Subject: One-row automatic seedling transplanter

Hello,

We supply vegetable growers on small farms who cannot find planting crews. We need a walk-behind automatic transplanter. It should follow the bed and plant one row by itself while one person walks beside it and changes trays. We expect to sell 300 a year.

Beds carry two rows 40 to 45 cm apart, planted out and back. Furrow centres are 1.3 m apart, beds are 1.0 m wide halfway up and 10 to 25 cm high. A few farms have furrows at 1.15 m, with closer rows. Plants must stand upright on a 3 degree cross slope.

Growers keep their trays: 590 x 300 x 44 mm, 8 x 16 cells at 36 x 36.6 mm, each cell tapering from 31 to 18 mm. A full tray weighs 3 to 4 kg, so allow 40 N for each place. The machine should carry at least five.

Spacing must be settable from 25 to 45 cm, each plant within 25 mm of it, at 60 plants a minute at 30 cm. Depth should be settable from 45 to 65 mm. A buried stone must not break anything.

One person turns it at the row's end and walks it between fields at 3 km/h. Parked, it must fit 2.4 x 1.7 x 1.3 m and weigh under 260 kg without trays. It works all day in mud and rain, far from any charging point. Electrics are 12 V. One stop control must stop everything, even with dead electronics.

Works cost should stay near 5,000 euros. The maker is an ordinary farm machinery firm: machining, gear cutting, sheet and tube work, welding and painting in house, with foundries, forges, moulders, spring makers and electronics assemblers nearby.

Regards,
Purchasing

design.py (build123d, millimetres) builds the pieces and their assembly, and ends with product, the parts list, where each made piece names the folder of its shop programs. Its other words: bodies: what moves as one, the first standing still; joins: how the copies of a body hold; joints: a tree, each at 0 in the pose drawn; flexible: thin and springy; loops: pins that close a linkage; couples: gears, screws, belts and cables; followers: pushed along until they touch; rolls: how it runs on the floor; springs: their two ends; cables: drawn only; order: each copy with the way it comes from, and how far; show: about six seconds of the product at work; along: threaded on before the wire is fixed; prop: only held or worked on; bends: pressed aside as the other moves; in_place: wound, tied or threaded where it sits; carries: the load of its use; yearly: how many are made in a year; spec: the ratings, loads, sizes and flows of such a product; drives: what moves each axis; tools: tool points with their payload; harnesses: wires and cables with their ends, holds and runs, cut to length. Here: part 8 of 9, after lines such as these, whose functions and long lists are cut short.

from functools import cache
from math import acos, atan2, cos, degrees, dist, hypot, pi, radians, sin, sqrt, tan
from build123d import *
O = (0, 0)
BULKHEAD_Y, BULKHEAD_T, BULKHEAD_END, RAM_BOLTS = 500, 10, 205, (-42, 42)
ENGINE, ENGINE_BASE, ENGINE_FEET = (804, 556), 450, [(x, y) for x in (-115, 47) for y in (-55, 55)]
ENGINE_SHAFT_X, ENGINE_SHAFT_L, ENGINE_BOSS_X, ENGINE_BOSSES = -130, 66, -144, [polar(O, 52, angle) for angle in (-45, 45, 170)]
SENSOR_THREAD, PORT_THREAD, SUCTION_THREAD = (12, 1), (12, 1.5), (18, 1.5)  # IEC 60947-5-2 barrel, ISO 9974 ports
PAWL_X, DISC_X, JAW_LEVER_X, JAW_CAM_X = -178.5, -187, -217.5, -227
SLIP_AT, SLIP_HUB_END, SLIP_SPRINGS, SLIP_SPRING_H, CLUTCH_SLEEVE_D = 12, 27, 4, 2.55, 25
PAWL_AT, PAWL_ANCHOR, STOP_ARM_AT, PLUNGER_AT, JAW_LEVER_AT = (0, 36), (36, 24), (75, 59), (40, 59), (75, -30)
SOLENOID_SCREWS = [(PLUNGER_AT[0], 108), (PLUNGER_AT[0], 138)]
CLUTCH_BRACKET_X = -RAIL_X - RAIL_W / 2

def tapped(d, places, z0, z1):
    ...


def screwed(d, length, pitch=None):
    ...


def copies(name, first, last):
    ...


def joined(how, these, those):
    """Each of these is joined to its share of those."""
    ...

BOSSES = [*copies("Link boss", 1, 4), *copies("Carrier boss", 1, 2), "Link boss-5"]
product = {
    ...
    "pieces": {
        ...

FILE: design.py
        "Drain plug": {"bought": "oil drain plug M12 x 1.5 with captive seal", "finish": "zinc steel", "grams": 20, "threads": screwed(12, 12, PORT_THREAD[1])},
        "Speed sensor": {"bought": "Hall gear-tooth sensor M12 x 1, 5 V 10 mA, output on pin 4", "finish": "steel", "grams": 35, "threads": screwed(12, 16, SENSOR_THREAD[1])},
        "Hose adaptor": {"bought": "hose adaptor M12 x 1.5", "finish": "zinc steel", "grams": 30, "threads": screwed(12, 12, PORT_THREAD[1])},
        "Suction adaptor": {"bought": "hose adaptor M18 x 1.5, bore 10, with strainer", "finish": "zinc steel", "grams": 60, "threads": screwed(18, 14)},
        "Pump": {"bought": "hydraulic gear pump 1.5 cc, 70 bar, clockwise", "finish": "aluminium", "grams": 900},
        "Pump rotor": {"bought": "hydraulic gear pump 1.5 cc, 70 bar, clockwise", "finish": "steel", "grams": 36},
        "Pump plate": {"folder": "pump_plate", "material": "mild steel S235", "finish": "zinc steel"},
        "Pump pillar": {"folder": "pump_pillar", "material": "mild steel S235", "finish": "zinc steel"},
        "Pump driver": {"folder": "pump_driver", "material": "alloy steel 42CrMo4", "finish": "steel"},
        "Cap screw M6x80": {"bought": "ISO4762 M6x80"},
        "Small sprocket": {"bought": "hub sprocket 06B-1, 12 teeth, bore 15", "finish": "steel", "grams": 60},
        "Take off sprocket": {"bought": "hub sprocket 06B-1, 13 teeth, bore 15", "finish": "steel", "grams": 68},
        "Spring pin 5x26": {"bought": "slotted spring pin ISO 8752 5 x 26", "finish": "blackened steel", "grams": 3},
        "Input pulley": {"bought": "V-belt pulley A 150, bore 15", "finish": "blackened steel", "grams": 1200},
        "Spring pin 5x30": {"bought": "slotted spring pin ISO 8752 5 x 30", "finish": "blackened steel", "grams": 3},
        "Engine": {"bought": "petrol engine (motor) 98 cc, 1.6 kW at 1800 rpm, anticlockwise facing the shaft, with 12 V 40 W lighting coil", "finish": "#2c2e31 paint", "grams": 13900,
                   "threads": [{"male": False, "d": 6, "pitch": 1, "from": [ENGINE_BOSS_X, y, z + ENGINE[1] - ENGINE_BASE], "to": [ENGINE_BOSS_X + 14, y, z + ENGINE[1] - ENGINE_BASE]} for y, z in ENGINE_BOSSES]},
        "Engine shaft": {"bought": "petrol engine (motor) 98 cc, 1.6 kW at 1800 rpm, anticlockwise facing the shaft, with 12 V 40 W lighting coil", "finish": "steel", "grams": 135, "threads": tapped(8, [O], ENGINE_SHAFT_L, ENGINE_SHAFT_L - 18)},
        "Engine pulley": {"bought": "V-belt pulley A 80, bore 18 with keyway", "finish": "blackened steel", "grams": 470},
        "Bolt M8x30": {"bought": "ISO4017 M8x30"},
        "Nut M8": {"bought": "ISO7040 M8"},
        "Belt": {"bought": "clutching V-belt JIS A-47, 1194 long", "finish": "black rubber", "material": "rubber CR", "grams": 120},
        "Tension arm": {"folder": "tension_arm", "material": "mild steel S235", "finish": "zinc steel"},
        "Toggle rod": {"bought": "eye rod 8 x 135 with collar, eye 8", "finish": "zinc steel", "grams": 68},
        "Toggle seat": {"folder": "toggle_seat", "material": "mild steel S235", "finish": "#e3dfd0 paint"},
        "Toggle spring": {"folder": "toggle_spring", "material": "spring steel", "finish": "steel"},
        "Stud spacer": {"folder": "stud_spacer", "material": "free-cutting steel 11SMnPb30", "finish": "zinc steel"},
        "Shoulder screw 8x10x15": {"bought": "cut-to-length shoulder screw 8 x 10, M6 x 15, with locking patch", "finish": "zinc steel", "grams": 12, "threads": screwed(6, 15)},
        "Shoulder screw 10x9x10": {"bought": "cut-to-length shoulder screw 10 x 9, M8 x 10, with locking patch", "finish": "zinc steel", "grams": 19, "threads": screwed(8, 10)},
        "Jockey": {"bought": "flat belt idler roller 44 x 21, bore 10", "finish": "black plastic", "grams": 90},
        "Shoulder screw 10x22x8": {"bought": "cut-to-length shoulder screw 10 x 22, M8 x 8, with locking patch", "finish": "zinc steel", "grams": 26, "threads": screwed(8, 8)},
        "Brake pad": {"folder": "brake_pad", "material": "phenolic laminate", "finish": "#5a3a22 plastic"},
        "Large washer": {"bought": "large washer ISO 7093, 6.4 x 18", "finish": "zinc steel", "grams": 3},
        "Bolt M6x30": {"bought": "ISO4017 M6x30"},
        "Belt guard": {"folder": "belt_guard", "material": "steel DC01", "finish": "#25272a paint"},
        "Guard stay": {"folder": "guard_stay", "material": "mild steel S235", "finish": "#e3dfd0 paint"},
        "Clutch cover": {"folder": "clutch_cover", "material": "steel DC01", "finish": "#25272a paint"},
        "Cover stay": {"folder": "cover_stay", "material": "mild steel S235", "finish": "#e3dfd0 paint"},
        "Bolt M6x10": {"bought": "ISO4017 M6x10"},
        "Regulator": {"bought": "rectifier-regulator 12 V 4 A with 3 A fuse", "finish": "aluminium", "grams": 180},
        "Left swing tube": {"folder": "left_swing_tube", "material": "structural steel S355", "finish": "#e3dfd0 paint"},
        "Right swing tube": {"folder": "right_swing_tube", "material": "structural steel S355", "finish": "#e3dfd0 paint"},
        "Lift arm": {"folder": "lift_arm", "material": "structural steel S355", "finish": "#e3dfd0 paint"},
        "Tread collar": {"folder": "tread_collar", "material": "mild steel S235", "finish": "#e3dfd0 paint"},
        "Collar 45": {"bought": "clamp collar 45 x 63 x 12 (clip)", "finish": "zinc steel", "grams": 140},
        "Tread screw": {"bought": "hexagon set screw with dog point DIN 561 M12 x 16", "finish": "zinc steel", "grams": 28, "threads": screwed(12, 10)},
        "Case shell": {"folder": "case_shell", "material": "structural steel S355", "finish": "#1238b4 paint"},
        "Case gasket": {"folder": "case_gasket", "material": "rubber NBR", "finish": "#1238b4 rubber"},
        "Head boss": {"folder": "head_boss", "material": "mild steel S235", "finish": "#1238b4 paint"},
        "Slide tube": {"folder": "slide_tube", "material": "structural steel S355", "finish": "#4b4e52 paint"},
        "Axle boss": {"folder": "axle_boss", "material": "mild steel S235", "finish": "#1238b4 paint"},
        "Clutch cap": {"folder": "clutch_cap", "material": "mild steel S235", "finish": "#1238b4 paint"},
        "Bolt M5x16": {"bought": "ISO4017 M5x16"},
        "Nut M5": {"bought": "ISO7040 M5"},
        "Left shaft": {"folder": "left_shaft", "material": "alloy steel 42CrMo4", "finish": "steel"},
        "Right shaft": {"folder": "right_shaft", "material": "alloy steel 42CrMo4", "finish": "steel"},
        "Drive tube": {"folder": "drive_tube", "material": "structural steel S355", "finish": "#25272a paint"},
        "Hex bush": {"folder": "hex_bush", "material": "structural steel S355", "finish": "#25272a paint"},
        "Head sprocket": {"folder": "head_sprocket", "material": "alloy steel 42CrMo4", "finish": "steel"},
        "Head sleeve": {"folder": "head_sleeve", "material": "alloy steel 42CrMo4", "finish": "steel"},
        "Spring seat": {"folder": "spring_seat", "material": "free-cutting steel 11SMnPb30", "finish": "steel"},
        "Dog collar": {"folder": "dog_collar", "material": "alloy steel 42CrMo4", "finish": "steel"},
        "Dog spring": {"folder": "dog_spring", "material": "spring steel", "finish": "steel"},
        "Clutch spindle": {"folder": "clutch_spindle", "material": "structural steel S355", "finish": "zinc steel"},
        "Clutch arm": {"folder": "clutch_arm", "material": "mild steel S235", "finish": "zinc steel"},
        "Spindle seal": {"bought": "ORING 11.5x1.5"},
        "Clutch strap": {"folder": "clutch_strap", "material": "mild steel S235", "finish": "zinc steel"},
        "Bolt M5x10": {"bought": "ISO4017 M5x10"},
        "Wheel axle": {"folder": "wheel_axle", "material": "alloy steel 42CrMo4", "finish": "zinc steel"},
        "Short axle": {"folder": "short_axle", "material": "alloy steel 42CrMo4", "finish": "zinc steel"},
        "Sealing cap": {"folder": "sealing_cap", "material": "mild steel S235", "finish": "#1238b4 paint"},
        "Foot sprocket": {"folder": "foot_sprocket", "material": "steel C45", "finish": "steel"},
        "Wheel chain": {"bought": "heavy roller chain 428H (on 08B-1 sprockets), 23 kN, 76 links", "finish": "blackened steel", "grams": 760},
        "Chain slipper": {"folder": "chain_slipper", "material": "acetal (POM)", "finish": "white plastic"},
        "Grease plug": {"bought": "rubber blind grommet for a 6.6 hole", "finish": "#1238b4 rubber", "material": "rubber NBR", "grams": 1},
        "Spring pin 4x8": {"bought": "slotted spring pin ISO 8752 4 x 8", "finish": "blackened steel", "grams": 1},
        "Nut M6": {"bought": "ISO7040 M6"},
        "Wheel hub": {"folder": "wheel_hub", "material": "mild steel S235", "finish": "#b9bbb8 paint"},
        "Hub flange": {"folder": "hub_flange", "material": "mild steel S235", "finish": "#b9bbb8 paint"},
        "Spring pin 8x40": {"bought": "slotted spring pin ISO 8752 8 x 40", "finish": "blackened steel", "grams": 10},
        "Rim half": {"folder": "rim_half", "material": "steel DC01", "finish": "#e3dfd0 paint"},
        "Valve rim half": {"folder": "valve_rim_half", "material": "steel DC01", "finish": "#e3dfd0 paint"},
        "Tyre": {"bought": "tractor-tread tyre 4.00-8 with tube, bent valve TR87", "finish": "#2f3032 rubber", "material": "rubber NR", "grams": 4600},
        "Flank disc": {"folder": "flank_disc", "material": "steel DC01", "finish": "#8b8f90 paint"},
        "Bolt M8x16": {"bought": "ISO4017 M8x16"},
        "Bolt M8x12": {"bought": "ISO4017 M8x12"},
        "Front sleeve": {"folder": "front_sleeve", "material": "mild steel S235", "finish": "#e3dfd0 paint"},
        "Front leg": {"folder": "front_leg", "material": "structural steel S355", "finish": "zinc steel"},
        "Leg socket": {"folder": "leg_socket", "material": "mild steel S235", "finish": "#e3dfd0 paint"},
        "Leg plug": {"bought": "tube end plug 25 x 3", "finish": "white plastic", "material": "LDPE", "grams": 3},
        "Bolt M8x45": {"bought": "ISO4017 M8x45"},
        "Front plate": {"folder": "front_plate", "material": "mild steel S235", "finish": "#e3dfd0 paint"},
        "Rock tube": {"folder": "rock_tube", "material": "structural steel S355", "finish": "#e3dfd0 paint"},
        "Rock bush": {"bought": "wrapped bronze bush 16 x 18 x 20", "finish": "bronze", "material": "phosphor bronze", "grams": 9},
        "Shoulder screw 16x150x18": {"bought": "shoulder screw 16 x 150, M12 x 18", "finish": "zinc steel", "grams": 280, "threads": screwed(12, 18)},
        "Roller arm": {"folder": "roller_arm", "material": "mild steel S235", "finish": "#e3dfd0 paint"},
        "Bolt M8x60": {"bought": "ISO4017 M8x60"},
        "Front wheel": {"bought": "ribbed wheel 300 x 66 with plain bore 25", "finish": "#e3dfd0 paint", "grams": 1700},
        "Front tyre": {"bought": "ribbed wheel 300 x 66 with plain bore 25", "finish": "#2f3032 rubber", "material": "rubber NR", "grams": 2200},
        "Thrust ring": {"folder": "thrust_ring", "material": "mild steel S235", "finish": "zinc steel"},
        "Roller stem": {"folder": "roller_stem", "material": "mild steel S235", "finish": "zinc steel"},
        "Guide roller": {"bought": "polyethylene guide roller 100 x 100, bore 20", "finish": "black plastic", "grams": 650},
        "Collar 20": {"bought": "clamp collar 20 x 36 x 12 (clip)", "finish": "zinc steel", "grams": 65},
        "Bolt M6x35": {"bought": "ISO4017 M6x35"},
        "Lift cylinder": {"bought": "hydraulic cylinder 50/30 x 132, front flange, clevis end, 70 bar", "finish": "#25272a paint", "grams": 2950, "threads": tapped(8, [(x, y) for x in (-16, 16) for y in RAM_BOLTS], 0, 16)},
        "Lift ram": {"bought": "hydraulic cylinder 50/30 x 132, front flange, clevis end, 70 bar", "finish": "chrome", "grams": 1500},
        "Bolt M8x25": {"bought": "ISO4017 M8x25"},
        "Lift bar": {"folder": "lift_bar", "material": "structural steel S355", "finish": "#25272a paint"},
        "Lift lug": {"folder": "lift_lug", "material": "structural steel S355", "finish": "#25272a paint"},
        "Shoulder screw 16x40x18": {"bought": "shoulder screw ISO 7379 16 x 40, M12 x 18", "finish": "zinc steel", "grams": 105, "threads": screwed(12, 18)},
        "Nut M12": {"bought": "ISO7040 M12"},
        "Guide rod": {"folder": "guide_rod", "material": "alloy steel 42CrMo4", "finish": "steel"},
        "Spring pin 5x50": {"bought": "slotted spring pin ISO 8752 5 x 50", "finish": "blackened steel", "grams": 5},
        "Guide bracket": {"folder": "guide_bracket", "material": "structural steel S355", "finish": "#e3dfd0 paint"},
        "Guide boss": {"folder": "guide_boss", "material": "mild steel S235", "finish": "#e3dfd0 paint"},
        "Guide bush": {"bought": "wrapped bronze bush 30 x 34 x 25", "finish": "bronze", "material": "phosphor bronze", "grams": 42},
        "Lift rod": {"folder": "lift_rod", "material": "structural steel S355", "finish": "zinc steel"},
        "Roll cylinder": {"bought": "hydraulic cylinder 32/16 x 64, eye ends, 70 bar", "finish": "#25272a paint", "grams": 1300},
        "Roll ram": {"bought": "hydraulic cylinder 32/16 x 64, eye ends, 70 bar", "finish": "chrome", "grams": 400},
        "Shoulder screw 16x16x12": {"bought": "cut-to-length shoulder screw 16 x 16, M12 x 12, with locking patch", "finish": "zinc steel", "grams": 63, "threads": screwed(12, 12)},
        "Valve block": {"bought": "hydraulic lift and roll valve block G1/4, pilot-operated check valves in lift and roll ports, main relief and cylinder-side roll relief 70 bar", "finish": "aluminium", "grams": 2000, "threads": tapped(8, [(-22, 0), (22, 0)], 0, 14)},
        "Valve spool": {"bought": "hydraulic lift and roll valve block G1/4, pilot-operated check valves in lift and roll ports, main relief and cylinder-side roll relief 70 bar", "finish": "chrome", "grams": 30},
        "Valve stop": {"folder": "valve_stop", "material": "mild steel S235", "finish": "#e3dfd0 paint"},
        "Depth rocker": {"folder": "depth_rocker", "material": "mild steel S235", "finish": "zinc steel"},
        "Sheath lug": {"folder": "sheath_lug", "material": "mild steel S235", "finish": "zinc steel"},
        "Sensor lever": {"folder": "sensor_lever", "material": "mild steel S235", "finish": "zinc steel"},
        "Bolt M8x20": {"bought": "ISO4017 M8x20"},
        "Sensor skid": {"folder": "sensor_skid", "material": "stainless steel 304", "finish": "steel"},
        "Shoulder screw 10x3x8": {"bought": "cut-to-length shoulder screw 10 x 3, M8 x 8, with locking patch", "finish": "zinc steel", "grams": 14, "threads": screwed(8, 8)},
        "Left planting case": {"folder": "left_planting_case", "material": "aluminium A356", "finish": "aluminium"},
        "Right planting case": {"folder": "right_planting_case", "material": "aluminium A356", "finish": "aluminium"},
        "Planting shaft": {"folder": "planting_shaft", "material": "stainless steel 420", "finish": "steel"},
        "Picker shaft": {"folder": "picker_shaft", "material": "stainless steel 420", "finish": "steel"},
        "Picker chain": {"bought": "roller chain 06B-1, 84 links", "finish": "blackened steel", "grams": 330},
        "Clutch sleeve": {"folder": "clutch_sleeve", "material": "case-hardening steel 16MnCr5", "finish": "blackened steel"},
        "Clutch sprocket": {"folder": "clutch_sprocket", "material": "case-hardening steel 16MnCr5", "finish": "blackened steel"},
        "Ratchet": {"folder": "ratchet", "material": "case-hardening steel 16MnCr5", "finish": "blackened steel"},
        "Slip hub": {"folder": "slip_hub", "material": "case-hardening steel 16MnCr5", "finish": "blackened steel"},
        "Slip spring": {"bought": "disc spring washer DIN 2093 C 50 x 25.4 x 1.25, free height 2.85", "finish": "blackened steel", "material": "spring steel", "grams": 14},
        "Support washer": {"bought": "support washer DIN 988 25 x 35 x 2", "finish": "steel", "grams": 7},
        "Circlip": {"bought": "circlip DIN 471 25 x 1.2", "finish": "blackened steel", "material": "spring steel", "grams": 2},
        "Chain shoe": {"folder": "chain_shoe", "material": "acetal (POM)", "finish": "white plastic"},
        "Shoe bracket": {"folder": "shoe_bracket", "material": "mild steel S235", "finish": "#e3dfd0 paint"},
        "Slot cover": {"folder": "slot_cover", "material": "steel DC01", "finish": "zinc steel"},
        "Washer M5": {"bought": "ISO7089 M5"},
        "Bolt M5x35": {"bought": "ISO4017 M5x35"},
        "Bolt M5x45": {"bought": "ISO4017 M5x45"},
        "Collar 15": {"bought": "clamp collar 15 x 30 x 12 (clip)", "finish": "zinc steel", "grams": 48},
        "Planting chain": {"bought": "roller chain 06B-1, 86 links", "finish": "blackened steel", "grams": 340},
        "Clutch disc": {"folder": "clutch_disc", "material": "structural steel S355", "finish": "zinc steel"},
        "Jaw cam": {"folder": "jaw_cam", "material": "wear steel 450 HB", "finish": "zinc steel"},
        "Cup crank": {"folder": "cup_crank", "material": "mild steel S235", "finish": "zinc steel"},
        "Picker crank": {"folder": "picker_crank", "material": "mild steel S235", "finish": "zinc steel"},
        "Pin hub": {"folder": "pin_hub", "material": "mild steel S235", "finish": "zinc steel"},
        "Clutch pawl": {"folder": "clutch_pawl", "material": "wear steel 450 HB", "finish": "blackened steel"},
        "Shoulder screw 8x7x6": {"bought": "cut-to-length shoulder screw 8 x 7, M6 x 6, with locking patch", "finish": "zinc steel", "grams": 10, "threads": screwed(6, 6)},
        "Short anchor": {"bought": "grooved pin with neck, as DIN 1469, 4 x 14", "finish": "zinc steel", "grams": 1},
        "Long anchor": {"bought": "grooved pin with neck, as DIN 1469, 4 x 22", "finish": "zinc steel", "grams": 2},
        "Clutch stop": {"bought": "ISO2338 6x14"},
        "Pawl spring": {"folder": "pawl_spring", "material": "stainless steel 304", "finish": "steel"},
        "Stop arm": {"folder": "stop_arm", "material": "wear steel 450 HB", "finish": "blackened steel"},
        "Back stop": {"folder": "back_stop", "material": "wear steel 450 HB", "finish": "blackened steel"},
        "Back stop post": {"folder": "back_stop_post", "material": "mild steel S235", "finish": "#e3dfd0 paint"},
        "Solenoid": {"bought": "pull solenoid (linear actuator) 12 V 18 W, 5 mm stroke, spring return", "finish": "zinc steel", "grams": 380, "threads": tapped(5, [(0, y - PLUNGER_AT[1]) for _, y in SOLENOID_SCREWS], CLUTCH_BRACKET_X - PAWL_X - 3, CLUTCH_BRACKET_X - PAWL_X + 6)},
        "Plunger": {"bought": "pull solenoid (linear actuator) 12 V 18 W, 5 mm stroke, spring return", "finish": "steel", "grams": 70},
        "Spring pin 5x14": {"bought": "slotted spring pin ISO 8752 5 x 14", "finish": "blackened steel", "grams": 1},
        "Bolt M5x12": {"bought": "ISO4017 M5x12"},
        "Jaw lever": {"folder": "jaw_lever", "material": "structural steel S355", "finish": "zinc steel"},
        "Cam roller": {"bought": "sealed cam follower KR16, stud M6", "finish": "steel", "grams": 19, "threads": [{"male": True, "d": 6, "pitch": 1, "from": [0, 0, -8], "to": [0, 0, -16]}]},
        "Washer M6": {"bought": "ISO7089 M6"},
        "Roller nut": {"bought": "ISO4032 M6"},
        "Lower link": {"folder": "lower_link", "material": "mild steel S235", "finish": "zinc steel"},
        "Upper link": {"folder": "upper_link", "material": "mild steel S235", "finish": "zinc steel"},
        "Hanger": {"folder": "hanger", "material": "mild steel S235", "finish": "zinc steel"},
        "Link head": {"folder": "link_head", "material": "mild steel S235", "finish": "zinc steel"},
        "Carrier": {"folder": "carrier", "material": "stainless steel 304", "finish": "steel"},
        "Steering link": {"folder": "steering_link", "material": "mild steel S235", "finish": "zinc steel"},
        "Picker arm": {"folder": "picker_arm", "material": "mild steel S235", "finish": "zinc steel"},
        "Pivot spacer": {"folder": "pivot_spacer", "material": "free-cutting steel 11SMnPb30", "finish": "zinc steel"},
        "Link boss": {"folder": "link_boss", "material": "mild steel S235", "finish": "zinc steel"},
        "Carrier boss": {"folder": "carrier_boss", "material": "stainless steel 304", "finish": "steel"},
        "Ring spacer": {"folder": "ring_spacer", "material": "free-cutting steel 11SMnPb30", "finish": "zinc steel"},
        "Bolt M8x35": {"bought": "ISO4017 M8x35"},
        "Pivot cap": {"folder": "pivot_cap", "material": "free-cutting steel 11SMnPb30", "finish": "zinc steel"},
        "Bolt M8x22": {"bought": "ISO4017 M8x22"},
        "Bearing 608 inner": {"bought": "BEARING 608"},
        "Bearing 608 outer": {"bought": "BEARING 608"},
        "Cup frame": {"folder": "cup_frame", "material": "stainless steel 304", "finish": "steel"},
        "Cup stop": {"folder": "cup_stop", "material": "stainless steel 304", "finish": "steel"},
        "Funnel": {"folder": "funnel", "material": "stainless steel 304", "finish": "steel"},
        "Jaw": {"folder": "jaw", "material": "stainless steel 304", "finish": "steel"},
        "Jaw yoke": {"folder": "jaw_yoke", "material": "stainless steel 304", "finish": "steel"},
        "Shoulder screw 5x4.5x4": {"bought": "cut-to-length shoulder screw 5 x 4.5, M4 x 4, with locking patch", "finish": "zinc steel", "grams": 3, "threads": screwed(4, 4)},
        "Jaw spring": {"folder": "jaw_spring", "material": "stainless steel 304", "finish": "steel"},
        "Picker pin": {"folder": "picker_pin", "material": "structural steel S355", "finish": "zinc steel"},
        "Pusher cam": {"folder": "pusher_cam", "material": "wear steel 450 HB", "finish": "zinc steel"},
        "Spring pin 3x20": {"bought": "slotted spring pin ISO 8752 3 x 20", "finish": "blackened steel", "grams": 1},
        "Claw block": {"folder": "claw_block", "material": "acetal (POM)", "finish": "white plastic"},
        "Left claw": {"folder": "left_claw", "material": "stainless spring steel 301", "finish": "steel", "flexible": True},
        "Right claw": {"folder": "right_claw", "material": "stainless spring steel 301", "finish": "steel", "flexible": True},
        "Claw spacer": {"folder": "claw_spacer", "material": "free-cutting steel 11SMnPb30", "finish": "zinc steel"},
        "Cap screw M4x55": {"bought": "ISO4762 M4x55"},
        "Pusher yoke": {"folder": "pusher_yoke", "material": "stainless steel 304", "finish": "steel"},
        "Pusher rod": {"folder": "pusher_rod", "material": "stainless steel 304", "finish": "steel"},
        "Pusher pad": {"folder": "pusher_pad", "material": "stainless steel 304", "finish": "steel"},
        "Pad screw": {"bought": "ISO7380 M4x8"},
        "Pusher roller": {"bought": "sealed stainless miniature cam follower 8 x 5, stud M4", "finish": "steel", "grams": 3, "threads": screwed(4, 8)},
        "Pusher spring": {"folder": "pusher_spring", "material": "stainless steel 304", "finish": "steel"},
        "Upright": {"folder": "upright", "material": "mild steel S235", "finish": "#e3dfd0 paint"},
        "Bolt M8x50": {"bought": "ISO4017 M8x50"},
        "Index gear": {"folder": "index_gear", "material": "wear steel 450 HB", "finish": "zinc steel"},
        "Index pinion": {"folder": "index_pinion", "material": "wear steel 450 HB", "finish": "zinc steel"},
        "Index sprocket": {"folder": "index_sprocket", "material": "structural steel S355", "finish": "zinc steel"},
        "Index shaft": {"folder": "index_shaft", "material": "stainless steel 420", "finish": "steel"},
        "Guide shaft": {"folder": "guide_shaft", "material": "stainless steel 304", "finish": "steel"},
        "Feed screw": {"bought": "self-reversing lead screw 25 x 36, stroke 272, with follower nut", "finish": "steel", "grams": 1900},
        "Follower nut": {"bought": "self-reversing lead screw 25 x 36, stroke 272, with follower nut", "finish": "bronze", "grams": 260, "threads": tapped(5, [(0, -23), (0, 23)], 0, 10)},
        "Feed cam": {"folder": "feed_cam", "material": "wear steel 450 HB", "finish": "zinc steel"},
        "Feed chain": {"bought": "roller chain 06B-1, 90 links", "finish": "blackened steel", "grams": 355},
        "Tray table": {"folder": "tray_table", "material": "steel DC01", "finish": "#e3dfd0 paint"},
        "Carriage": {"folder": "carriage", "material": "mild steel S235", "finish": "#e3dfd0 paint"},
        "Return guide": {"folder": "return_guide", "material": "mild steel S235", "finish": "#e3dfd0 paint"},
        "Cross wire": {"folder": "cross_wire", "material": "mild steel S235", "finish": "#e3dfd0 paint"},
        "Return hoop": {"folder": "return_hoop", "material": "mild steel S235", "finish": "#a9a79e paint"},
        "Guide rib": {"folder": "guide_rib", "material": "mild steel S235", "finish": "#e3dfd0 paint"},
        "Tray guide": {"folder": "tray_guide", "material": "ASA", "finish": "#e9e6da plastic"},
        "Button screw M5x12": {"bought": "ISO7380 M5x12"},
        "Feeder shaft": {"folder": "feeder_shaft", "material": "stainless steel 420", "finish": "steel"},
        "Feeder rocker": {"folder": "feeder_rocker", "material": "structural steel S355", "finish": "zinc steel"},
        "Feeder anchor": {"bought": "grooved pin with neck, as DIN 1469, 4 x 30", "finish": "zinc steel", "grams": 3},
        "Stop pin": {"bought": "grooved pin ISO 8740 4 x 14", "finish": "zinc steel", "grams": 1},
        "Feed pawl": {"folder": "feed_pawl", "material": "stainless steel 304", "finish": "steel"},
        "Shoulder screw 6x4.5x5": {"bought": "cut-to-length shoulder screw 6 x 4.5, M5 x 5, with locking patch", "finish": "zinc steel", "grams": 5, "threads": screwed(5, 5)},
        "Feeder spring": {"folder": "feeder_spring", "material": "stainless steel 304", "finish": "steel"},
        "Tray catch": {"folder": "tray_catch", "material": "stainless spring steel 301", "finish": "steel", "flexible": True},
        "Catch clamp": {"folder": "catch_clamp", "material": "stainless steel 304", "finish": "steel"},
        "Tray brake": {"folder": "tray_brake", "material": "stainless spring steel 301", "finish": "steel", "flexible": True},
        "Brake clamp": {"folder": "brake_clamp", "material": "stainless steel 304", "finish": "steel"},
        "Button screw M5x16": {"bought": "ISO7380 M5x16"},
        "Corner cap": {"bought": "push-on corner protector for 4 mm sheet", "finish": "#f1f2f4 plastic", "material": "TPE", "grams": 8},
        "Press arm": {"folder": "press_arm", "material": "mild steel S235", "finish": "#25272a paint"},
        "Arm eye": {"folder": "arm_eye", "material": "mild steel S235", "finish": "#25272a paint"},
        "Shoulder screw 10x9x8": {"bought": "cut-to-length shoulder screw 10 x 9, M8 x 8, with locking patch", "finish": "zinc steel", "grams": 18, "threads": screwed(8, 8)},
        "Stub axle": {"folder": "stub_axle", "material": "mild steel S235", "finish": "zinc steel"},
        "Stub socket": {"folder": "stub_socket", "material": "mild steel S235", "finish": "#25272a paint"},
        "Press wheel": {"bought": "rubber-tyred press wheel 170 x 40, bore 12", "finish": "#3a3d3f plastic", "grams": 750},
        "Collar 12": {"bought": "clamp collar 12 x 24 x 10 (clip)", "finish": "zinc steel", "grams": 26},
        "Load rod": {"folder": "load_rod", "material": "mild steel S235", "finish": "#25272a paint"},
        "Load spring": {"folder": "load_spring", "material": "stainless steel 304", "finish": "steel"},
        "Scraper stem": {"folder": "scraper_stem", "material": "mild steel S235", "finish": "#25272a paint"},
        "Bolt M6x45": {"bought": "ISO4017 M6x45"},
        "Left scraper": {"folder": "left_scraper", "material": "mild steel S235", "finish": "zinc steel"},
        "Right scraper": {"folder": "right_scraper", "material": "mild steel S235", "finish": "zinc steel"},
        "Handle": {"folder": "handle", "material": "structural steel S355", "finish": "#f0efea paint"},
        "Handle tie": {"folder": "handle_tie", "material": "mild steel S235", "finish": "#f0efea paint"},
        "Lever plate": {"folder": "lever_plate", "material": "mild steel S235", "finish": "#f0efea paint"},
        "Lever lug": {"folder": "lever_lug", "material": "mild steel S235", "finish": "#f0efea paint"},
        "Bolt M8x40": {"bought": "ISO4017 M8x40"},
        "Guard bar": {"folder": "guard_bar", "material": "mild steel S235", "finish": "#8e9092 paint"},
        "Tie bar": {"folder": "tie_bar", "material": "mild steel S235", "finish": "#25272a paint"},
        "Handle plug": {"folder": "handle_plug", "material": "free-cutting steel 11SMnPb30", "finish": "zinc steel"},
        "Guard plug": {"folder": "guard_plug", "material": "free-cutting steel 11SMnPb30", "finish": "zinc steel"},
        "Gear lever": {"folder": "gear_lever", "material": "mild steel S235", "finish": "zinc steel"},
        "Long lever": {"folder": "long_lever", "material": "mild steel S235", "finish": "zinc steel"},
        "Short lever": {"folder": "short_lever", "material": "mild steel S235", "finish": "zinc steel"},
        "Depth lever": {"folder": "depth_lever", "material": "mild steel S235", "finish": "zinc steel"},
        "Friction washer": {"bought": "friction lining washer 24 x 8.4 x 1.5", "finish": "#5a3a22 plastic", "material": "phenolic laminate", "grams": 1},
        "Disc spring": {"bought": "disc spring washer DIN 2093 20 x 8.2 x 1, free height 1.55", "finish": "blackened steel", "material": "spring steel", "grams": 2},
        "Red grip": {"bought": "push-on lever grip for 8 x 6 bar, 80 long, red", "finish": "#d8321e plastic", "material": "TPE", "grams": 20},
        "Green grip": {"bought": "push-on lever grip for 8 x 6 bar, 76 long, green", "finish": "#1c8a50 plastic", "material": "TPE", "grams": 20},
        "Grey grip": {"bought": "push-on lever grip for 8 x 6 bar, 75 long, grey", "finish": "#6c6f73 plastic", "material": "TPE", "grams": 20},
        "Orange grip": {"bought": "push-on lever grip for 8 x 6 bar, 28 long, orange", "finish": "#e89a1c plastic", "material": "TPE", "grams": 20},
        "Pink grip": {"bought": "push-on lever grip for 8 x 6 bar, 22 long, pink", "finish": "#ee7a6c plastic", "material": "TPE", "grams": 20},
        "Black grip": {"bought": "push-on lever grip for 8 x 6 bar, 52 long, black", "finish": "#222428 plastic", "material": "TPE", "grams": 20},
        "Console post": {"folder": "console_post", "material": "aluminium 6061-T6", "finish": "aluminium"},
        "Console": {"folder": "console", "material": "ASA", "finish": "#f1f2f4 plastic"},
        "Gear gate": {"folder": "gear_gate", "material": "steel DC01", "finish": "#454b57 paint"},
        "Clutch gate": {"folder": "clutch_gate", "material": "steel DC01", "finish": "#454b57 paint"},
        "Depth gate": {"folder": "depth_gate", "material": "steel DC01", "finish": "#2d3c74 paint"},
        "Panel plate": {"folder": "panel_plate", "material": "steel DC01", "finish": "#1f45a8 paint"},
        "Switch plate": {"folder": "switch_plate", "material": "steel DC01", "finish": "#5b6064 paint"},
        "Gate screw": {"bought": "ISO7045 M3x10"},
        "Nut M3": {"bought": "ISO10511 M3"},
        "Lever bezel": {"bought": "snap bushing 54 x 51", "finish": "#c9c9c4 plastic", "material": "PA6", "grams": 6},
        "Keypad": {"bought": "sealed LCD and key panel, 5 V 40 mA, serial, self-adhesive", "finish": "#c6d0e6 plastic", "grams": 110},
        "Keypad keys": {"bought": "sealed LCD and key panel, 5 V 40 mA, serial, self-adhesive", "finish": "#4c62b8 plastic", "grams": 5},
        "Display": {"bought": "sealed LCD and key panel, 5 V 40 mA, serial, self-adhesive", "finish": "#4d5551 plastic", "grams": 4},
        "Stop knob": {"bought": "engine stop switch, 22 mm red mushroom, 250 V 3 A", "finish": "#e01822 plastic", "grams": 25, "threads": [{"male": True, "d": 22, "pitch": 1, "from": [0, 0, 0], "to": [0, 0, -14]}]},
        "Stop switch": {"bought": "contact block for 22 mm stop switch, 250 V 3 A", "finish": "black plastic", "grams": 30, "threads": [{"male": False, "d": 22, "pitch": 1, "from": [0, 0, 0], "to": [0, 0, -12]}]},
        "Choke knob": {"bought": "choke pull knob M10", "finish": "black plastic", "grams": 25, "threads": screwed(10, 16)},
        "Nut M10": {"bought": "ISO7040 M10"},
        "Standoff": {"bought": "STANDOFF M3x10"},
        "Controller": {"folder": "controller", "material": "FR4", "finish": "green"},
        "Board screw": {"bought": "ISO7045 M3x6"},
        "Lever sensor": {"bought": "sealed Hall proximity sensor with leads, 5 V 5 mA", "finish": "black plastic", "grams": 4},
        "Magnet": {"bought": "MAGNET 5x5"},
        "Cap screw M4x16": {"bought": "ISO4762 M4x16"},
        "Nut M4": {"bought": "ISO10511 M4"},
        "Grommet": {"bought": "rubber grommet 16 x 20", "finish": "black rubber", "material": "rubber EPDM", "grams": 2},
        "Lever saddle": {"bought": "clutch hand lever for 25.4 tube", "finish": "#2a2c30 paint", "grams": 90, "threads": [{"male": False, "d": 4, "pitch": 0.7, "from": [0, -1, z], "to": [0, -15, z]} for z in (-16.5, 16.5)]},
        "Hand lever": {"bought": "clutch hand lever for 25.4 tube", "finish": "#8d939c paint", "grams": 70},
        "Lever cap": {"bought": "saddle clip 25.4 of a hand lever", "finish": "#2a2c30 paint", "grams": 25},
        "Cap screw M4x20": {"bought": "ISO4762 M4x20"},
        "Bonnet": {"folder": "bonnet", "material": "ASA", "finish": "#f1f2f4 plastic"},
        "Link hood": {"folder": "link_hood", "material": "ASA", "finish": "#4b5d78 plastic"},
        "Cover screw": {"bought": "ISO7380 M6x12"},
        "Rack post": {"folder": "rack_post", "material": "structural steel S355", "finish": "#e3dfd0 paint"},
        "Post plug": {"bought": "tube end plug 20 x 3", "finish": "white plastic", "material": "LDPE", "grams": 2},
        "Shelf arm": {"folder": "shelf_arm", "material": "mild steel S235", "finish": "#e3dfd0 paint"},
        "Shelf": {"folder": "shelf", "material": "steel DC01", "finish": "#e3dfd0 paint"},
        "Long rack arm": {"folder": "long_rack_arm", "material": "mild steel S235", "finish": "#e3dfd0 paint"},
        "Short rack arm": {"folder": "short_rack_arm", "material": "mild steel S235", "finish": "#e3dfd0 paint"},
        "Arm plug": {"bought": "tube end plug 16 x 2", "finish": "white plastic", "material": "LDPE", "grams": 1},
        "Rack side": {"folder": "rack_side", "material": "mild steel S235", "finish": "#e3dfd0 paint"},
        "Rack rung": {"folder": "rack_rung", "material": "mild steel S235", "finish": "#e3dfd0 paint"},
        "Plug tray": {"bought": "plug tray 590 x 300, 128 cells, filled and watered", "finish": "#1d1c1b plastic", "grams": 3000, "prop": True},
        "Seedlings": {"bought": "128 cabbage seedlings", "finish": "#6fa054 plastic", "grams": 500, "prop": True},
    },
    "bodies": {
        "frame": ["Rail-1"],
        "carrier": [*copies("Bearing 608 outer", 14, 15), *copies("Carrier boss", 1, 2),
            *copies("Bearing 608 outer", 5, 6), "Cup stop-1", "Carrier-1", "Cup frame-1", "Funnel-1", *copies("Shoulder screw 5x4.5x4", 1, 4)],
        "third shaft": ["Bearing 6002 inner-1", "Bearing 6002 inner-4", "Final pinion-1", "Middle gear-1", "Third shaft-1"],
        "second shaft": ["Bearing 6002 inner-2", "Bearing 6002 inner-5", "High gear-1", "Low gear-1", "Reverse gear-1", "Second pinion-1", "Second shaft-1",
            "Take off sprocket-1", "Spring pin 5x26-8"],
        "input shaft": ["Bearing 6002 inner-3", "Bearing 6002 inner-6", "Input pulley-1", "Input shaft-1", "Spring pin 5x30-1"],
        "drive shaft": [*copies("Bearing 6002 inner", 7, 8), *copies("Bearing 6005 inner", 1, 2), *copies("Bearing 6005 inner", 3, 4), *copies("Dog spring", 1, 2), "Drive tube-1", "Final gear-1",
            *copies("Hex bush", 1, 2), *copies("Hex spacer", 1, 2), *copies("Head sleeve", 1, 2), *copies("Spring pin 4x24", 2, 3), *copies("Spring seat", 1, 2),
            "Left shaft-1", "Output sleeve-1", "Right shaft-1", "Spring pin 5x26-1"],
        "sliding gear": ["Sliding gear-1"],
        "low idler": ["Idler-1", "Needle cage-1"],
        "high idler": ["Idler-2", "Needle cage-2"],
        "shift fork": ["Shift fork-1", "Shift rod-1", "Spring pin 4x24-1"],
        "engine shaft": ["Engine pulley-1", "Engine shaft-1", "Pump driver-1", "Pump rotor-1"],
        "tension arm": ["Bolt M6x30-1", "Brake pad-1", "Large washer-1", "Shoulder screw 10x22x8-1", "Shoulder screw 8x10x15-1", "Stud spacer-1", "Tension arm-1"],
        "toggle rod": ["Toggle rod-1", "Toggle spring-1"],
        "jockey": ["Jockey-1"],
        "left case": ["Axle boss-1", "Axle boss-3", "Axle seal-3", *copies("Grease plug", 1, 2), *copies("Spring pin 4x8", 1, 4),
            "Bearing 6005 outer-3", "Bearing 6002 outer-7", "Bearing 6005 outer-5", "Bearing 6005 outer-7",
            *copies("Tread screw", 1, 4), *copies("Bolt M5x10", 1, 2), *copies("Bolt M5x16", 1, 10), "Bolt M6x45-1", "Case gasket-1", "Case shell-1", "Case shell-3",
            "Chain slipper-1", "Clutch cap-1", "Clutch strap-1", "Collar 45-1", "Head boss-1", "Left swing tube-1", "Lift arm-1", *copies("Nut M5", 1, 10), "Nut M6-1",
            "Sealing cap-1", "Bolt M6x10-14", "Shoulder screw 16x16x12-1", "Slide tube-1", "Tread collar-1", "Wheel chain-1"],
        "right case": ["Axle boss-2", "Axle boss-4", "Axle seal-4", *copies("Grease plug", 3, 4), *copies("Spring pin 4x8", 5, 8),
            "Bearing 6005 outer-4", "Bearing 6002 outer-8", "Bearing 6005 outer-6", "Bearing 6005 outer-8",
            *copies("Tread screw", 5, 8), *copies("Bolt M5x10", 3, 4), *copies("Bolt M5x16", 11, 20), "Bolt M6x45-2", "Case gasket-2", "Case shell-2", "Case shell-4",
            "Chain slipper-2", "Clutch cap-2", "Clutch strap-2", *copies("Collar 45", 2, 3), "Head boss-2", "Lift arm-2", *copies("Nut M5", 11, 20), "Nut M6-2",
            "Right swing tube-1", "Sealing cap-2", "Bolt M6x10-15", "Shoulder screw 16x16x12-2", "Slide tube-2", "Tread collar-2", "Wheel chain-2"],
        "left sprocket": ["Head sprocket-1"],
        "right sprocket": ["Head sprocket-2"],
        "left dog": ["Dog collar-1"],
        "right dog": ["Dog collar-2"],
        "left spindle": ["Clutch arm-1", "Clutch spindle-1", "Spindle seal-1"],
        "right spindle": ["Clutch arm-2", "Clutch spindle-2", "Spindle seal-2"],
        "left wheel": ["Bearing 6005 inner-5", "Bearing 6005 inner-7", *copies("Bolt M8x16", 1, 4), *copies("Bolt M8x16", 9, 14), "Foot sprocket-1",
            "Hub flange-1", *copies("Nut M8", 5, 10), "Rim half-1", "Valve rim half-1", "Spring pin 8x40-1", "Tyre-1", "Short axle-1", "Wheel hub-1"],
        "right wheel": ["Bearing 6005 inner-6", "Bearing 6005 inner-8", *copies("Bolt M8x12", 1, 4), *copies("Bolt M8x16", 5, 8), *copies("Bolt M8x16", 15, 20),
            "Flank disc-1", "Foot sprocket-2", *copies("Hub flange", 2, 3), *copies("Nut M8", 11, 16), "Rim half-2", "Valve rim half-2",
            *copies("Spring pin 8x40", 2, 3), "Tyre-2", "Wheel axle-1", *copies("Wheel hub", 2, 3)],
        "front axle": ["Front beam-1", "Rock tube-1", *copies("Rock bush", 1, 2), *copies("Front sleeve", 1, 2), *copies("Leg socket", 1, 2), *copies("Front leg", 1, 2), *copies("Leg plug", 1, 4),
            *copies("Bolt M8x45", 1, 2), *copies("Nut M8", 33, 34), *copies("Bolt M8x60", 1, 2), *copies("Nut M8", 17, 18), *copies("Thrust ring", 1, 4), *copies("Spring pin 5x30", 2, 3),
            *copies("Roller arm", 1, 2), *copies("Socket", 3, 4), *copies("Roller stem", 1, 2), *copies("Collar 20", 1, 4), *copies("Bolt M6x35", 1, 2), *copies("Nut M6", 3, 4)],
        "left front wheel": ["Front tyre-1", "Front wheel-1"],
        "right front wheel": ["Front tyre-2", "Front wheel-2"],
        "left roller": ["Guide roller-1"],
        "right roller": ["Guide roller-2"],
        "lift bar": ["Guide rod-1", "Lift bar-1", *copies("Lift lug", 1, 2), "Lift ram-1", "Nut M12-1", *copies("Shoulder screw 16x16x12", 3, 4), "Shoulder screw 16x40x18-1",
            *copies("Spring pin 5x50", 1, 2)],
        "lift rod": ["Lift rod-1"],
        "roll cylinder": ["Roll cylinder-1"],
        "roll ram": ["Roll ram-1"],
        "spool": ["Valve spool-1"],
        "raise spool": ["Valve spool-2"],
        "lock spool": ["Valve spool-3"],
        "depth rocker": ["Depth rocker-1", "Sheath lug-1", "Shoulder screw 8x7x6-2"],
        "sensor lever": ["Sensor lever-1"],
        "skid": ["Sensor skid-1"],
        "crank": ["Bearing 608 inner-10", "Ring spacer-1", "Index gear-1", "Pin hub-7", "Spring pin 5x30-10",
            "Bearing 6002 inner-9", "Bearing 6002 inner-11", "Bearing 608 inner-1", "Bolt M8x35-1", "Clutch disc-1", "Clutch stop-1", "Collar 15-1", "Cup crank-1",
            "Jaw cam-1", "Long anchor-1", "Pawl spring-1", *copies("Pin hub", 1, 3), "Pivot cap-1", "Pivot spacer-1", "Planting shaft-1", "Shoulder screw 8x7x6-3",
            "Small sprocket-1", "Spring pin 5x26-2", *copies("Spring pin 5x30", 4, 6)],
        "picker crank": ["Bearing 608 inner-16", "Ring spacer-7",
            "Bearing 6002 inner-10", "Bearing 6002 inner-12", "Bearing 608 inner-9", "Picker crank-1", "Picker pin-1", "Picker shaft-1", "Pin hub-4",
            "Pivot spacer-9", "Pusher cam-1", "Small sprocket-2", "Spring pin 3x20-1", "Spring pin 5x26-3", "Spring pin 5x30-7"],
        "clutch": [*copies("Bush", 1, 2), "Clutch sleeve-1", "Clutch sprocket-1", "Ratchet-1", "Slip hub-1", *copies("Slip spring", 1, SLIP_SPRINGS), "Support washer-1", "Circlip-1"],
        "pawl": ["Clutch pawl-1", "Short anchor-1"],
        "stop arm": ["Stop arm-1"],
        "back stop": ["Back stop-1", "Short anchor-2"],
        "plunger": ["Plunger-1", "Spring pin 5x14-1"],
        "jaw lever": ["Cam roller-1", "Jaw lever-1", "Short anchor-5", *copies("Washer M6", 1, 2), "Roller nut-1"],
        "lower link": ["Bearing 608 inner-12", "Bearing 608 inner-14", "Bearing 608 outer-10", "Link boss-1", "Ring spacer-3", "Ring spacer-5",
            "Bearing 608 inner-3", "Bearing 608 inner-5", "Bearing 608 outer-1", "Bolt M8x35-3", "Bolt M8x35-5", "Lower link-1", "Pivot cap-3", "Pivot cap-5",
            "Pivot spacer-3", "Pivot spacer-5"],
        "upper link": ["Bearing 608 inner-13", "Bearing 608 inner-15", "Ring spacer-4", "Ring spacer-6",
            "Bearing 608 inner-4", *copies("Bearing 608 inner", 6, 7), "Bolt M8x35-4", "Bolt M8x35-6", "Bolt M8x22-1", "Pivot cap-4", *copies("Pivot cap", 6, 7),
            "Pivot spacer-4", *copies("Pivot spacer", 6, 7), "Upper link-1"],
        "hanger": [*[f"Bearing 608 outer-{k}" for k in (2, 11, 18, 21)], "Link boss-2", "Link boss-7", "Hanger-1"],
        "rear hanger": [*[f"Bearing 608 outer-{k}" for k in (17, 19, 20, 22)], "Link boss-6", "Link boss-8", "Hanger-2"],
        "link head": [*[f"Bearing 608 outer-{k}" for k in (3, 4, 12, 13)], *[f"Bearing 608 inner-{k}" for k in (18, 19, 21, 22)], *copies("Link boss", 3, 4), "Link head-1",
            *copies("Pivot spacer", 11, 12), *copies("Ring spacer", 9, 10), *copies("Pivot cap", 10, 11), *copies("Bolt M8x35", 8, 9)],
        "steering link": [*copies("Bearing 608 outer", 7, 8), "Steering link-1"],
        "picker": ["Bearing 608 outer-16", "Link boss-5",
            "Bearing 608 inner-8", "Bearing 608 outer-9", "Bolt M8x22-2", *copies("Cap screw M4x55", 1, 2), "Left claw-1", "Right claw-1", "Claw block-1",
            *copies("Claw spacer", 1, 2), "Picker arm-1", "Pivot cap-8", "Pivot spacer-8", "Pusher spring-1"],
        "left jaw": ["Jaw-1", "Jaw spring-1", "Jaw yoke-1", "Short anchor-3"],
        "right jaw": ["Jaw-2", "Jaw yoke-2", "Short anchor-4"],
        "pusher": ["Pusher roller-1", "Pad screw-1", "Pusher pad-1", "Pusher rod-1", "Pusher yoke-1"],
        "index shaft": ["Index pinion-1", "Index shaft-1", "Index sprocket-1", "Spring pin 5x26-4"],
        "feed screw": [*copies("Collar 15", 2, 3), *copies("Feed cam", 1, 2), "Feed screw-1", *copies("Pin hub", 5, 6), "Small sprocket-3", "Spring pin 5x26-5",
            *copies("Spring pin 5x30", 8, 9)],
        "table": ["Brake clamp-1", *copies("Button screw M5x16", 1, 3), *copies("Corner cap", 1, 2), "Tray brake-1",
            *copies("Bolt M5x12", 3, 4), *copies("Bush", 5, 10), *copies("Button screw M5x12", 1, 6), "Carriage-1", *copies("Catch clamp", 1, 2),
            *copies("Cross wire", 1, 3), *copies("Feeder anchor", 1, 2), *copies("Feeder spring", 1, 2), "Follower nut-1", *copies("Guide rib", 1, 2),
            *copies("Nut M5", 21, 27), *copies("Return guide", 1, 2), "Return hoop-1", *copies("Stop pin", 1, 2), *copies("Tray catch", 1, 2), "Tray guide-1",
            "Tray table-1"],
        "feeder": [*copies("Cam roller", 2, 3), *copies("Stud spacer", 2, 3),
            *copies("Feeder rocker", 1, 2), "Feeder shaft-1", *copies("Pin hub", 8, 9), *copies("Shoulder screw 6x4.5x5", 1, 2), *copies("Spring pin 5x30", 11, 12),
            *copies("Stop pin", 3, 4)],
        "left feed pawl": ["Feed pawl-1", "Short anchor-6"],
        "right feed pawl": ["Feed pawl-2", "Short anchor-7"],
        "press arm": [*copies("Arm eye", 1, 2), *copies("Collar 12", 1, 4), "Load rod-1", "Load spring-1", "Press arm-1", "Spring pin 4x24-4",
            *copies("Spring pin 5x26", 6, 7), *copies("Stub axle", 1, 2), *copies("Stub socket", 1, 2)],
        "left press wheel": ["Press wheel-1"],
        "right press wheel": ["Press wheel-2"],
        "gear lever": ["Gear lever-1", "Red grip-1", "Magnet-1"],
        "clutch lever": ["Green grip-1", "Long lever-1"],
        "planting lever": ["Grey grip-1", "Long lever-2", "Magnet-2"],
        "throttle lever": ["Orange grip-1", "Short lever-1"],
        "lock lever": ["Pink grip-1", "Short lever-2"],
        "depth lever": ["Black grip-1", "Depth lever-1"],
        "left hand lever": ["Hand lever-1"],
        "right hand lever": ["Hand lever-2"],
    },
    # Screws in tapped holes take thread locker, the case flanges and screwed-in fittings liquid sealant, and the controller a conformal coat
    # The gearbox holds the oil of gears and hydraulics; the planting case and the chain cases are packed with grease
    "joins": [
        *joined("weld", copies("Riser", 1, 2), copies("Rail", 1, 2)), *joined("weld", copies("Cross tube", 1, 2), ["Rail-1"]),
        *joined("weld", copies("Cross tube", 1, 2), ["Rail-2"]), ["Rear beam-1", "Riser-1", "weld"], ["Rear beam-1", "Riser-2", "weld"],
        ["Front plate-1", "Rail-1", "weld"], ["Front plate-1", "Rail-2", "weld"], ["Bumper-1", "Front plate-1", "weld"],
        ["Rock tube-1", "Front beam-1", "weld"], *joined("press", copies("Rock bush", 1, 2), ["Rock tube-1"]), *joined("press", copies("Leg plug", 1, 4), 2 * copies("Front leg", 1, 2)),
        *joined("weld", copies("Table lug", 1, 2), ["Rear beam-1"]), *joined("weld", copies("Handle bracket", 1, 2), ["Rear beam-1"]),
        *joined("weld", copies("Saddle", 1, 4), copies("Rail", 1, 2)), *joined("weld", copies("Saddle", 1, 4), copies("Pivot housing", 1, 2)),
        ["Swing stop-1", "Pivot housing-1", "weld"], ["Swing stop-1", "Saddle-2", "weld"],
        ["Centre plate-1", "Cross tube-1", "weld"], ["Centre plate-1", "Cross tube-2", "weld"], ["Bulkhead-1", "Cross tube-2", "weld"],
        ["Bulkhead-1", "Centre plate-1", "weld"], *joined("weld", copies("Hanger post", 1, 2), ["Centre plate-1"]), ["Tension post-1", "Centre plate-1", "weld"],
        ["Clutch bracket-1", "Rail-1", "weld"], *joined("weld", ["Stop arm post-1", "Back stop post-1", *copies("Cover stay", 1, 2)], ["Clutch bracket-1"]),
        ["Engine bed-1", "Rail-1", "weld"], ["Engine bed-1", "Rail-2", "weld"],
        *joined("weld", copies("Pivot lug", 1, 4), ["Cross tube-1"]),
        ["Load bracket-1", "Rear beam-1", "weld"], *joined("weld", copies("Socket", 1, 2), ["Rail-1"]), *joined("weld", copies("Rear stay", 1, 2), ["Bulkhead-1"]),
        *joined("weld", copies("Hood stay", 1, 2), ["Hanger post-1"]),
        *joined("weld", copies("Cable stop", 1, 3), ["Rail-1", "Cross tube-1", "Rear beam-1"]), ["Cup stop-1", "Cup frame-1", "weld"], ["Shift stop-1", "Bulkhead-1", "weld"],
        *joined("weld", ["Cable post-1", "Toggle seat-1"], ["Centre plate-1"]), ["Guard stay-1", "Rail-1", "weld"], *joined("weld", copies("Cable guide", 1, 4), copies("Rail", 1, 2)),
        *joined("press", copies("Swing bush", 1, 4), copies("Pivot housing", 1, 2)), ["Chain guard-1", "Side rail-1", "weld"],
        *joined("weld", copies("Chain cover stay", 1, 2), ["Chain guard-1"]), ["Shoe bracket-1", "Rail-1", "weld"],
        *joined("press", copies("Long bush", 1, 2), ["Side rail-1"]), ["Index guard-1", "Side rail-1", "weld"],
        *joined("press", copies("Bearing 6002 inner", 1, 3), ["Third shaft-1", "Second shaft-1", "Input shaft-1"]),
        *joined("press", copies("Bearing 6002 outer", 1, 3), ["Left gearbox-1"]), ["Bearing 6005 inner-1", "Output sleeve-1", "press"],
        ["Bearing 6005 outer-1", "Left gearbox-1", "press"], *joined("press", copies("Bearing 6002 inner", 4, 6), ["Third shaft-1", "Second shaft-1", "Input shaft-1"]),
        ["Bearing 6005 inner-2", "Output sleeve-1", "press"],
        *joined("press", [*copies("Shaft seal", 1, 2), "End cover-1"], ["Left gearbox-1"]),
        *joined("press", copies("Axle seal", 1, 2), ["Left gearbox-1", "Right gearbox-1"]), *joined("press", copies("Idler pin", 1, 2), ["Left gearbox-1", "Right gearbox-1"]),
        ["Rod sleeve-1", "Left gearbox-1", "press"], ["Rod bush-1", "Right gearbox-1", "press"], ["Rod seal-1", "Right gearbox-1", "press"],
        ["Spring pin 4x24-1", "Shift fork-1", "press"], ["Spring pin 4x24-1", "Shift rod-1", "press"],
        *joined("press", copies("Dowel 5x14", 1, 4), ["Left gearbox-1", "Right planting case-1"]), ["Spring pin 5x26-8", "Take off sprocket-1", "press"],
        ["Spring pin 5x26-8", "Second shaft-1", "press"], ["Spring pin 5x30-1", "Input pulley-1", "press"], ["Spring pin 5x30-1", "Input shaft-1", "press"],
        ["Engine pulley-1", "Engine shaft-1", "press"], *joined("weld", copies("Lift arm", 1, 2), ["Left swing tube-1", "Right swing tube-1"]),
        *joined("weld", copies("Tread collar", 1, 2), ["Left swing tube-1", "Right swing tube-1"]),
        *joined("clamp", copies("Collar 45", 1, 2), ["Left swing tube-1", "Right swing tube-1"]), ["Collar 45-3", "Right swing tube-1", "clamp"],
        *joined("weld", copies("Head boss", 1, 2), copies("Case shell", 1, 2)), *joined("weld", copies("Slide tube", 1, 2), copies("Head boss", 1, 2)),
        *joined("weld", copies("Axle boss", 1, 2), copies("Case shell", 1, 2)), *joined("weld", copies("Axle boss", 3, 4), copies("Case shell", 3, 4)),
        *joined("weld", copies("Clutch cap", 1, 2), copies("Case shell", 3, 4)), *joined("press", copies("Bearing 6005 inner", 3, 4), copies("Head sleeve", 1, 2)),
        *joined("press", copies("Bearing 6005 outer", 3, 4), copies("Head boss", 1, 2)),
        *joined("press", copies("Bearing 6002 inner", 7, 8), ["Left shaft-1", "Right shaft-1"]),
        *joined("press", copies("Bearing 6002 outer", 7, 8), copies("Clutch cap", 1, 2)), *joined("weld", copies("Hex bush", 1, 2), ["Drive tube-1"]),
        ["Spring pin 5x26-1", "Hex bush-1", "press"], ["Spring pin 5x26-1", "Left shaft-1", "press"],

        *joined("press", copies("Spring pin 4x8", 1, 8), copies("Case shell", 1, 2)), *joined("press", copies("Spring pin 4x8", 1, 8), copies("Case shell", 3, 4)),
        *joined("snap", copies("Grease plug", 1, 4), ["Case shell-1", "Case shell-3", "Case shell-2", "Case shell-4"]), *joined("press", copies("Spring pin 4x24", 2, 3), copies("Head sleeve", 1, 2)),
        *joined("press", copies("Spring pin 4x24", 2, 3), ["Left shaft-1", "Right shaft-1"]), *joined("weld", copies("Clutch arm", 1, 2), copies("Clutch spindle", 1, 2)),
        *joined("press", copies("Bearing 6005 inner", 5, 6), ["Short axle-1", "Wheel axle-1"]), *joined("press", copies("Bearing 6005 outer", 5, 6), copies("Axle boss", 1, 2)),
        *joined("press", copies("Bearing 6005 inner", 7, 8), ["Short axle-1", "Wheel axle-1"]), *joined("press", copies("Bearing 6005 outer", 7, 8), copies("Axle boss", 3, 4)),
        *joined("press", copies("Axle seal", 3, 4), ["Axle boss-1", "Axle boss-4"]), *joined("press", copies("Sealing cap", 1, 2), ["Axle boss-3", "Axle boss-2"]),
        *joined("weld", copies("Hub flange", 1, 3), copies("Wheel hub", 1, 3)), *joined("press", copies("Spring pin 8x40", 1, 3), copies("Wheel hub", 1, 3)),
        *joined("press", copies("Spring pin 8x40", 1, 3), ["Short axle-1", "Wheel axle-1", "Wheel axle-1"]),
        *joined("press", copies("Tyre", 1, 2), copies("Rim half", 1, 2)), *joined("press", copies("Tyre", 1, 2), copies("Valve rim half", 1, 2)),
        *joined("weld", copies("Leg socket", 1, 2), copies("Front sleeve", 1, 2)), *joined("weld", copies("Roller arm", 1, 2), copies("Front sleeve", 1, 2)),
        *joined("weld", copies("Socket", 3, 4), copies("Roller arm", 1, 2)), *joined("weld", copies("Thrust ring", 1, 2), copies("Front leg", 1, 2)),
        *joined("press", copies("Spring pin 5x30", 2, 3), copies("Front leg", 1, 2)), *joined("clamp", copies("Collar 20", 1, 4), copies("Roller stem", 1, 2)),
        ["Guide bracket-1", "Rail-2", "weld"], ["Guide bracket-1", "Engine bed-1", "weld"], *joined("weld", copies("Guide boss", 1, 2), ["Bulkhead-1", "Guide bracket-1"]),
        *joined("press", copies("Guide bush", 1, 2), copies("Guide boss", 1, 2)), *joined("weld", copies("Lift lug", 1, 2), ["Lift bar-1"]),
        *joined("press", copies("Spring pin 5x50", 1, 2), ["Guide rod-1"]), *joined("press", copies("Spring pin 5x50", 1, 2), copies("Lift lug", 1, 2)),
        *joined("weld", ["Valve stop-1", "Stop arm post-2"], ["Bulkhead-1"]), ["Sheath lug-1", "Depth rocker-1", "weld"],
        *joined("press", copies("Bearing 6002 inner", 9, 10), ["Planting shaft-1", "Picker shaft-1"]),
        *joined("press", copies("Bearing 6002 outer", 9, 10), ["Left planting case-1"]),
        *joined("press", copies("Bearing 6002 inner", 11, 12), ["Planting shaft-1", "Picker shaft-1"]),
        *joined("press", copies("Bearing 6002 outer", 11, 12), ["Right planting case-1"]),
        *joined("press", copies("Shaft seal", 3, 5), ["Left planting case-1", "Right planting case-1", "Right planting case-1"]),
        *joined("press", copies("Spring pin 5x26", 2, 3), copies("Small sprocket", 1, 2)),
        *joined("press", copies("Spring pin 5x26", 2, 3), ["Planting shaft-1", "Picker shaft-1"]), ["Clutch sprocket-1", "Slip hub-1", "weld"], ["Circlip-1", "Clutch sleeve-1", "snap"],
        ["Ratchet-1", "Clutch sleeve-1", "weld"], *joined("press", copies("Bush", 1, 2), ["Clutch sleeve-1"]), ["Collar 15-1", "Planting shaft-1", "clamp"],
        *joined("weld", copies("Pin hub", 1, 4), ["Clutch disc-1", "Jaw cam-1", "Cup crank-1", "Picker crank-1"]),
        *joined("press", copies("Spring pin 5x30", 4, 7), copies("Pin hub", 1, 4)),
        *joined("press", copies("Spring pin 5x30", 4, 7), ["Planting shaft-1", "Planting shaft-1", "Planting shaft-1", "Picker shaft-1"]),
        ["Short anchor-1", "Clutch pawl-1", "press"], ["Long anchor-1", "Clutch disc-1", "press"], ["Clutch stop-1", "Clutch disc-1", "press"],
        ["Spring pin 5x14-1", "Plunger-1", "press"], ["Short anchor-2", "Back stop-1", "press"], ["Long anchor-2", "Clutch bracket-1", "press"],
        *joined("weld", BOSSES, ["Lower link-1", "Hanger-1", "Link head-1", "Link head-1", "Carrier-1", "Carrier-1", "Picker arm-1"]), *joined("press", copies("Bearing 608 outer", 10, 16), BOSSES),
        *joined("press", [*copies("Bearing 608 outer", 1, 6), "Bearing 608 outer-9"], BOSSES), *joined("press", copies("Bearing 608 outer", 7, 8), ["Steering link-1"]),
        *joined("weld", copies("Link boss", 6, 8), ["Hanger-2", "Hanger-1", "Hanger-2"]), *joined("press", copies("Bearing 608 outer", 17, 22), 2 * copies("Link boss", 6, 8)),
        ["Cup frame-1", "Carrier-1", "weld"], ["Funnel-1", "Cup frame-1", "weld"], *joined("weld", copies("Jaw yoke", 1, 2), copies("Jaw", 1, 2)),
        *joined("press", copies("Short anchor", 3, 4), copies("Jaw yoke", 1, 2)), ["Short anchor-5", "Jaw lever-1", "press"],
        ["Long anchor-3", "Clutch bracket-1", "press"], ["Pusher cam-1", "Picker pin-1", "weld"], ["Spring pin 3x20-1", "Picker crank-1", "press"],
        ["Spring pin 3x20-1", "Picker pin-1", "press"], ["Pusher rod-1", "Pusher yoke-1", "weld"],
        *joined("press", copies("Bush", 3, 4), copies("Upright", 1, 2)), ["Chain cover end-1", "Upright-1", "weld"], *joined("clamp", copies("Collar 15", 2, 3), ["Feed screw-1"]),
        *joined("weld", copies("Pin hub", 5, 6), copies("Feed cam", 1, 2)), *joined("press", copies("Spring pin 5x30", 8, 9), copies("Pin hub", 5, 6)),
        *joined("press", copies("Spring pin 5x30", 8, 9), ["Feed screw-1"]), *joined("press", copies("Spring pin 5x26", 4, 5), ["Index sprocket-1", "Small sprocket-3"]),
        *joined("press", copies("Spring pin 5x26", 4, 5), ["Index shaft-1", "Feed screw-1"]), *joined("weld", ["Pin hub-7", "Index sprocket-1"], ["Index gear-1", "Index pinion-1"]),
        ["Spring pin 5x30-10", "Pin hub-7", "press"], ["Spring pin 5x30-10", "Planting shaft-1", "press"], ["Carriage-1", "Tray table-1", "weld"],
        *joined("weld", copies("Return guide", 1, 2), ["Tray table-1"]), *joined("weld", copies("Cross wire", 1, 3), ["Return guide-1"]),
        *joined("weld", copies("Cross wire", 1, 3), ["Return guide-2"]), ["Return hoop-1", "Cross wire-2", "weld"], ["Return hoop-1", "Cross wire-3", "weld"],
        *joined("press", copies("Bush", 5, 10), ["Carriage-1"]), *joined("weld", copies("Guide rib", 1, 2), ["Tray table-1"]), *joined("press", copies("Corner cap", 1, 2), ["Tray guide-1"]),
        *joined("weld", copies("Pin hub", 8, 9), copies("Feeder rocker", 1, 2)), *joined("press", copies("Spring pin 5x30", 11, 12), copies("Pin hub", 8, 9)),
        *joined("press", copies("Spring pin 5x30", 11, 12), ["Feeder shaft-1"]), *joined("press", copies("Feeder anchor", 1, 2), ["Carriage-1"]),
        *joined("press", copies("Stop pin", 1, 2), ["Carriage-1"]), *joined("press", copies("Stop pin", 3, 4), copies("Feeder rocker", 1, 2)),
        *joined("press", copies("Short anchor", 6, 7), copies("Feed pawl", 1, 2)), *joined("weld", copies("Arm eye", 1, 2), ["Press arm-1"]),
        *joined("weld", copies("Stub socket", 1, 2), ["Press arm-1"]), *joined("press", copies("Spring pin 5x26", 6, 7), copies("Stub socket", 1, 2)),
        *joined("press", copies("Spring pin 5x26", 6, 7), copies("Stub axle", 1, 2)), *joined("clamp", copies("Collar 12", 1, 4), copies("Stub axle", 1, 2)),
        ["Load rod-1", "Press arm-1", "weld"], ["Spring pin 4x24-4", "Load rod-1", "press"], ["Handle tie-1", "Handle-1", "weld"],
        ["Lever plate-1", "Handle tie-1", "weld"],
        *joined("weld", copies("Lever lug", 1, 6), ["Lever plate-1", "Lever plate-1", "Lever plate-1", "Lever plate-1", "Lever plate-1", "Rear beam-1"]),
        ["Red grip-1", "Gear lever-1", "press"], ["Green grip-1", "Long lever-1", "press"], ["Grey grip-1", "Long lever-2", "press"],
        ["Orange grip-1", "Short lever-1", "press"], ["Pink grip-1", "Short lever-2", "press"], ["Black grip-1", "Depth lever-1", "press"],
        *joined("glue", copies("Magnet", 1, 2), ["Gear lever-1", "Long lever-2"]),
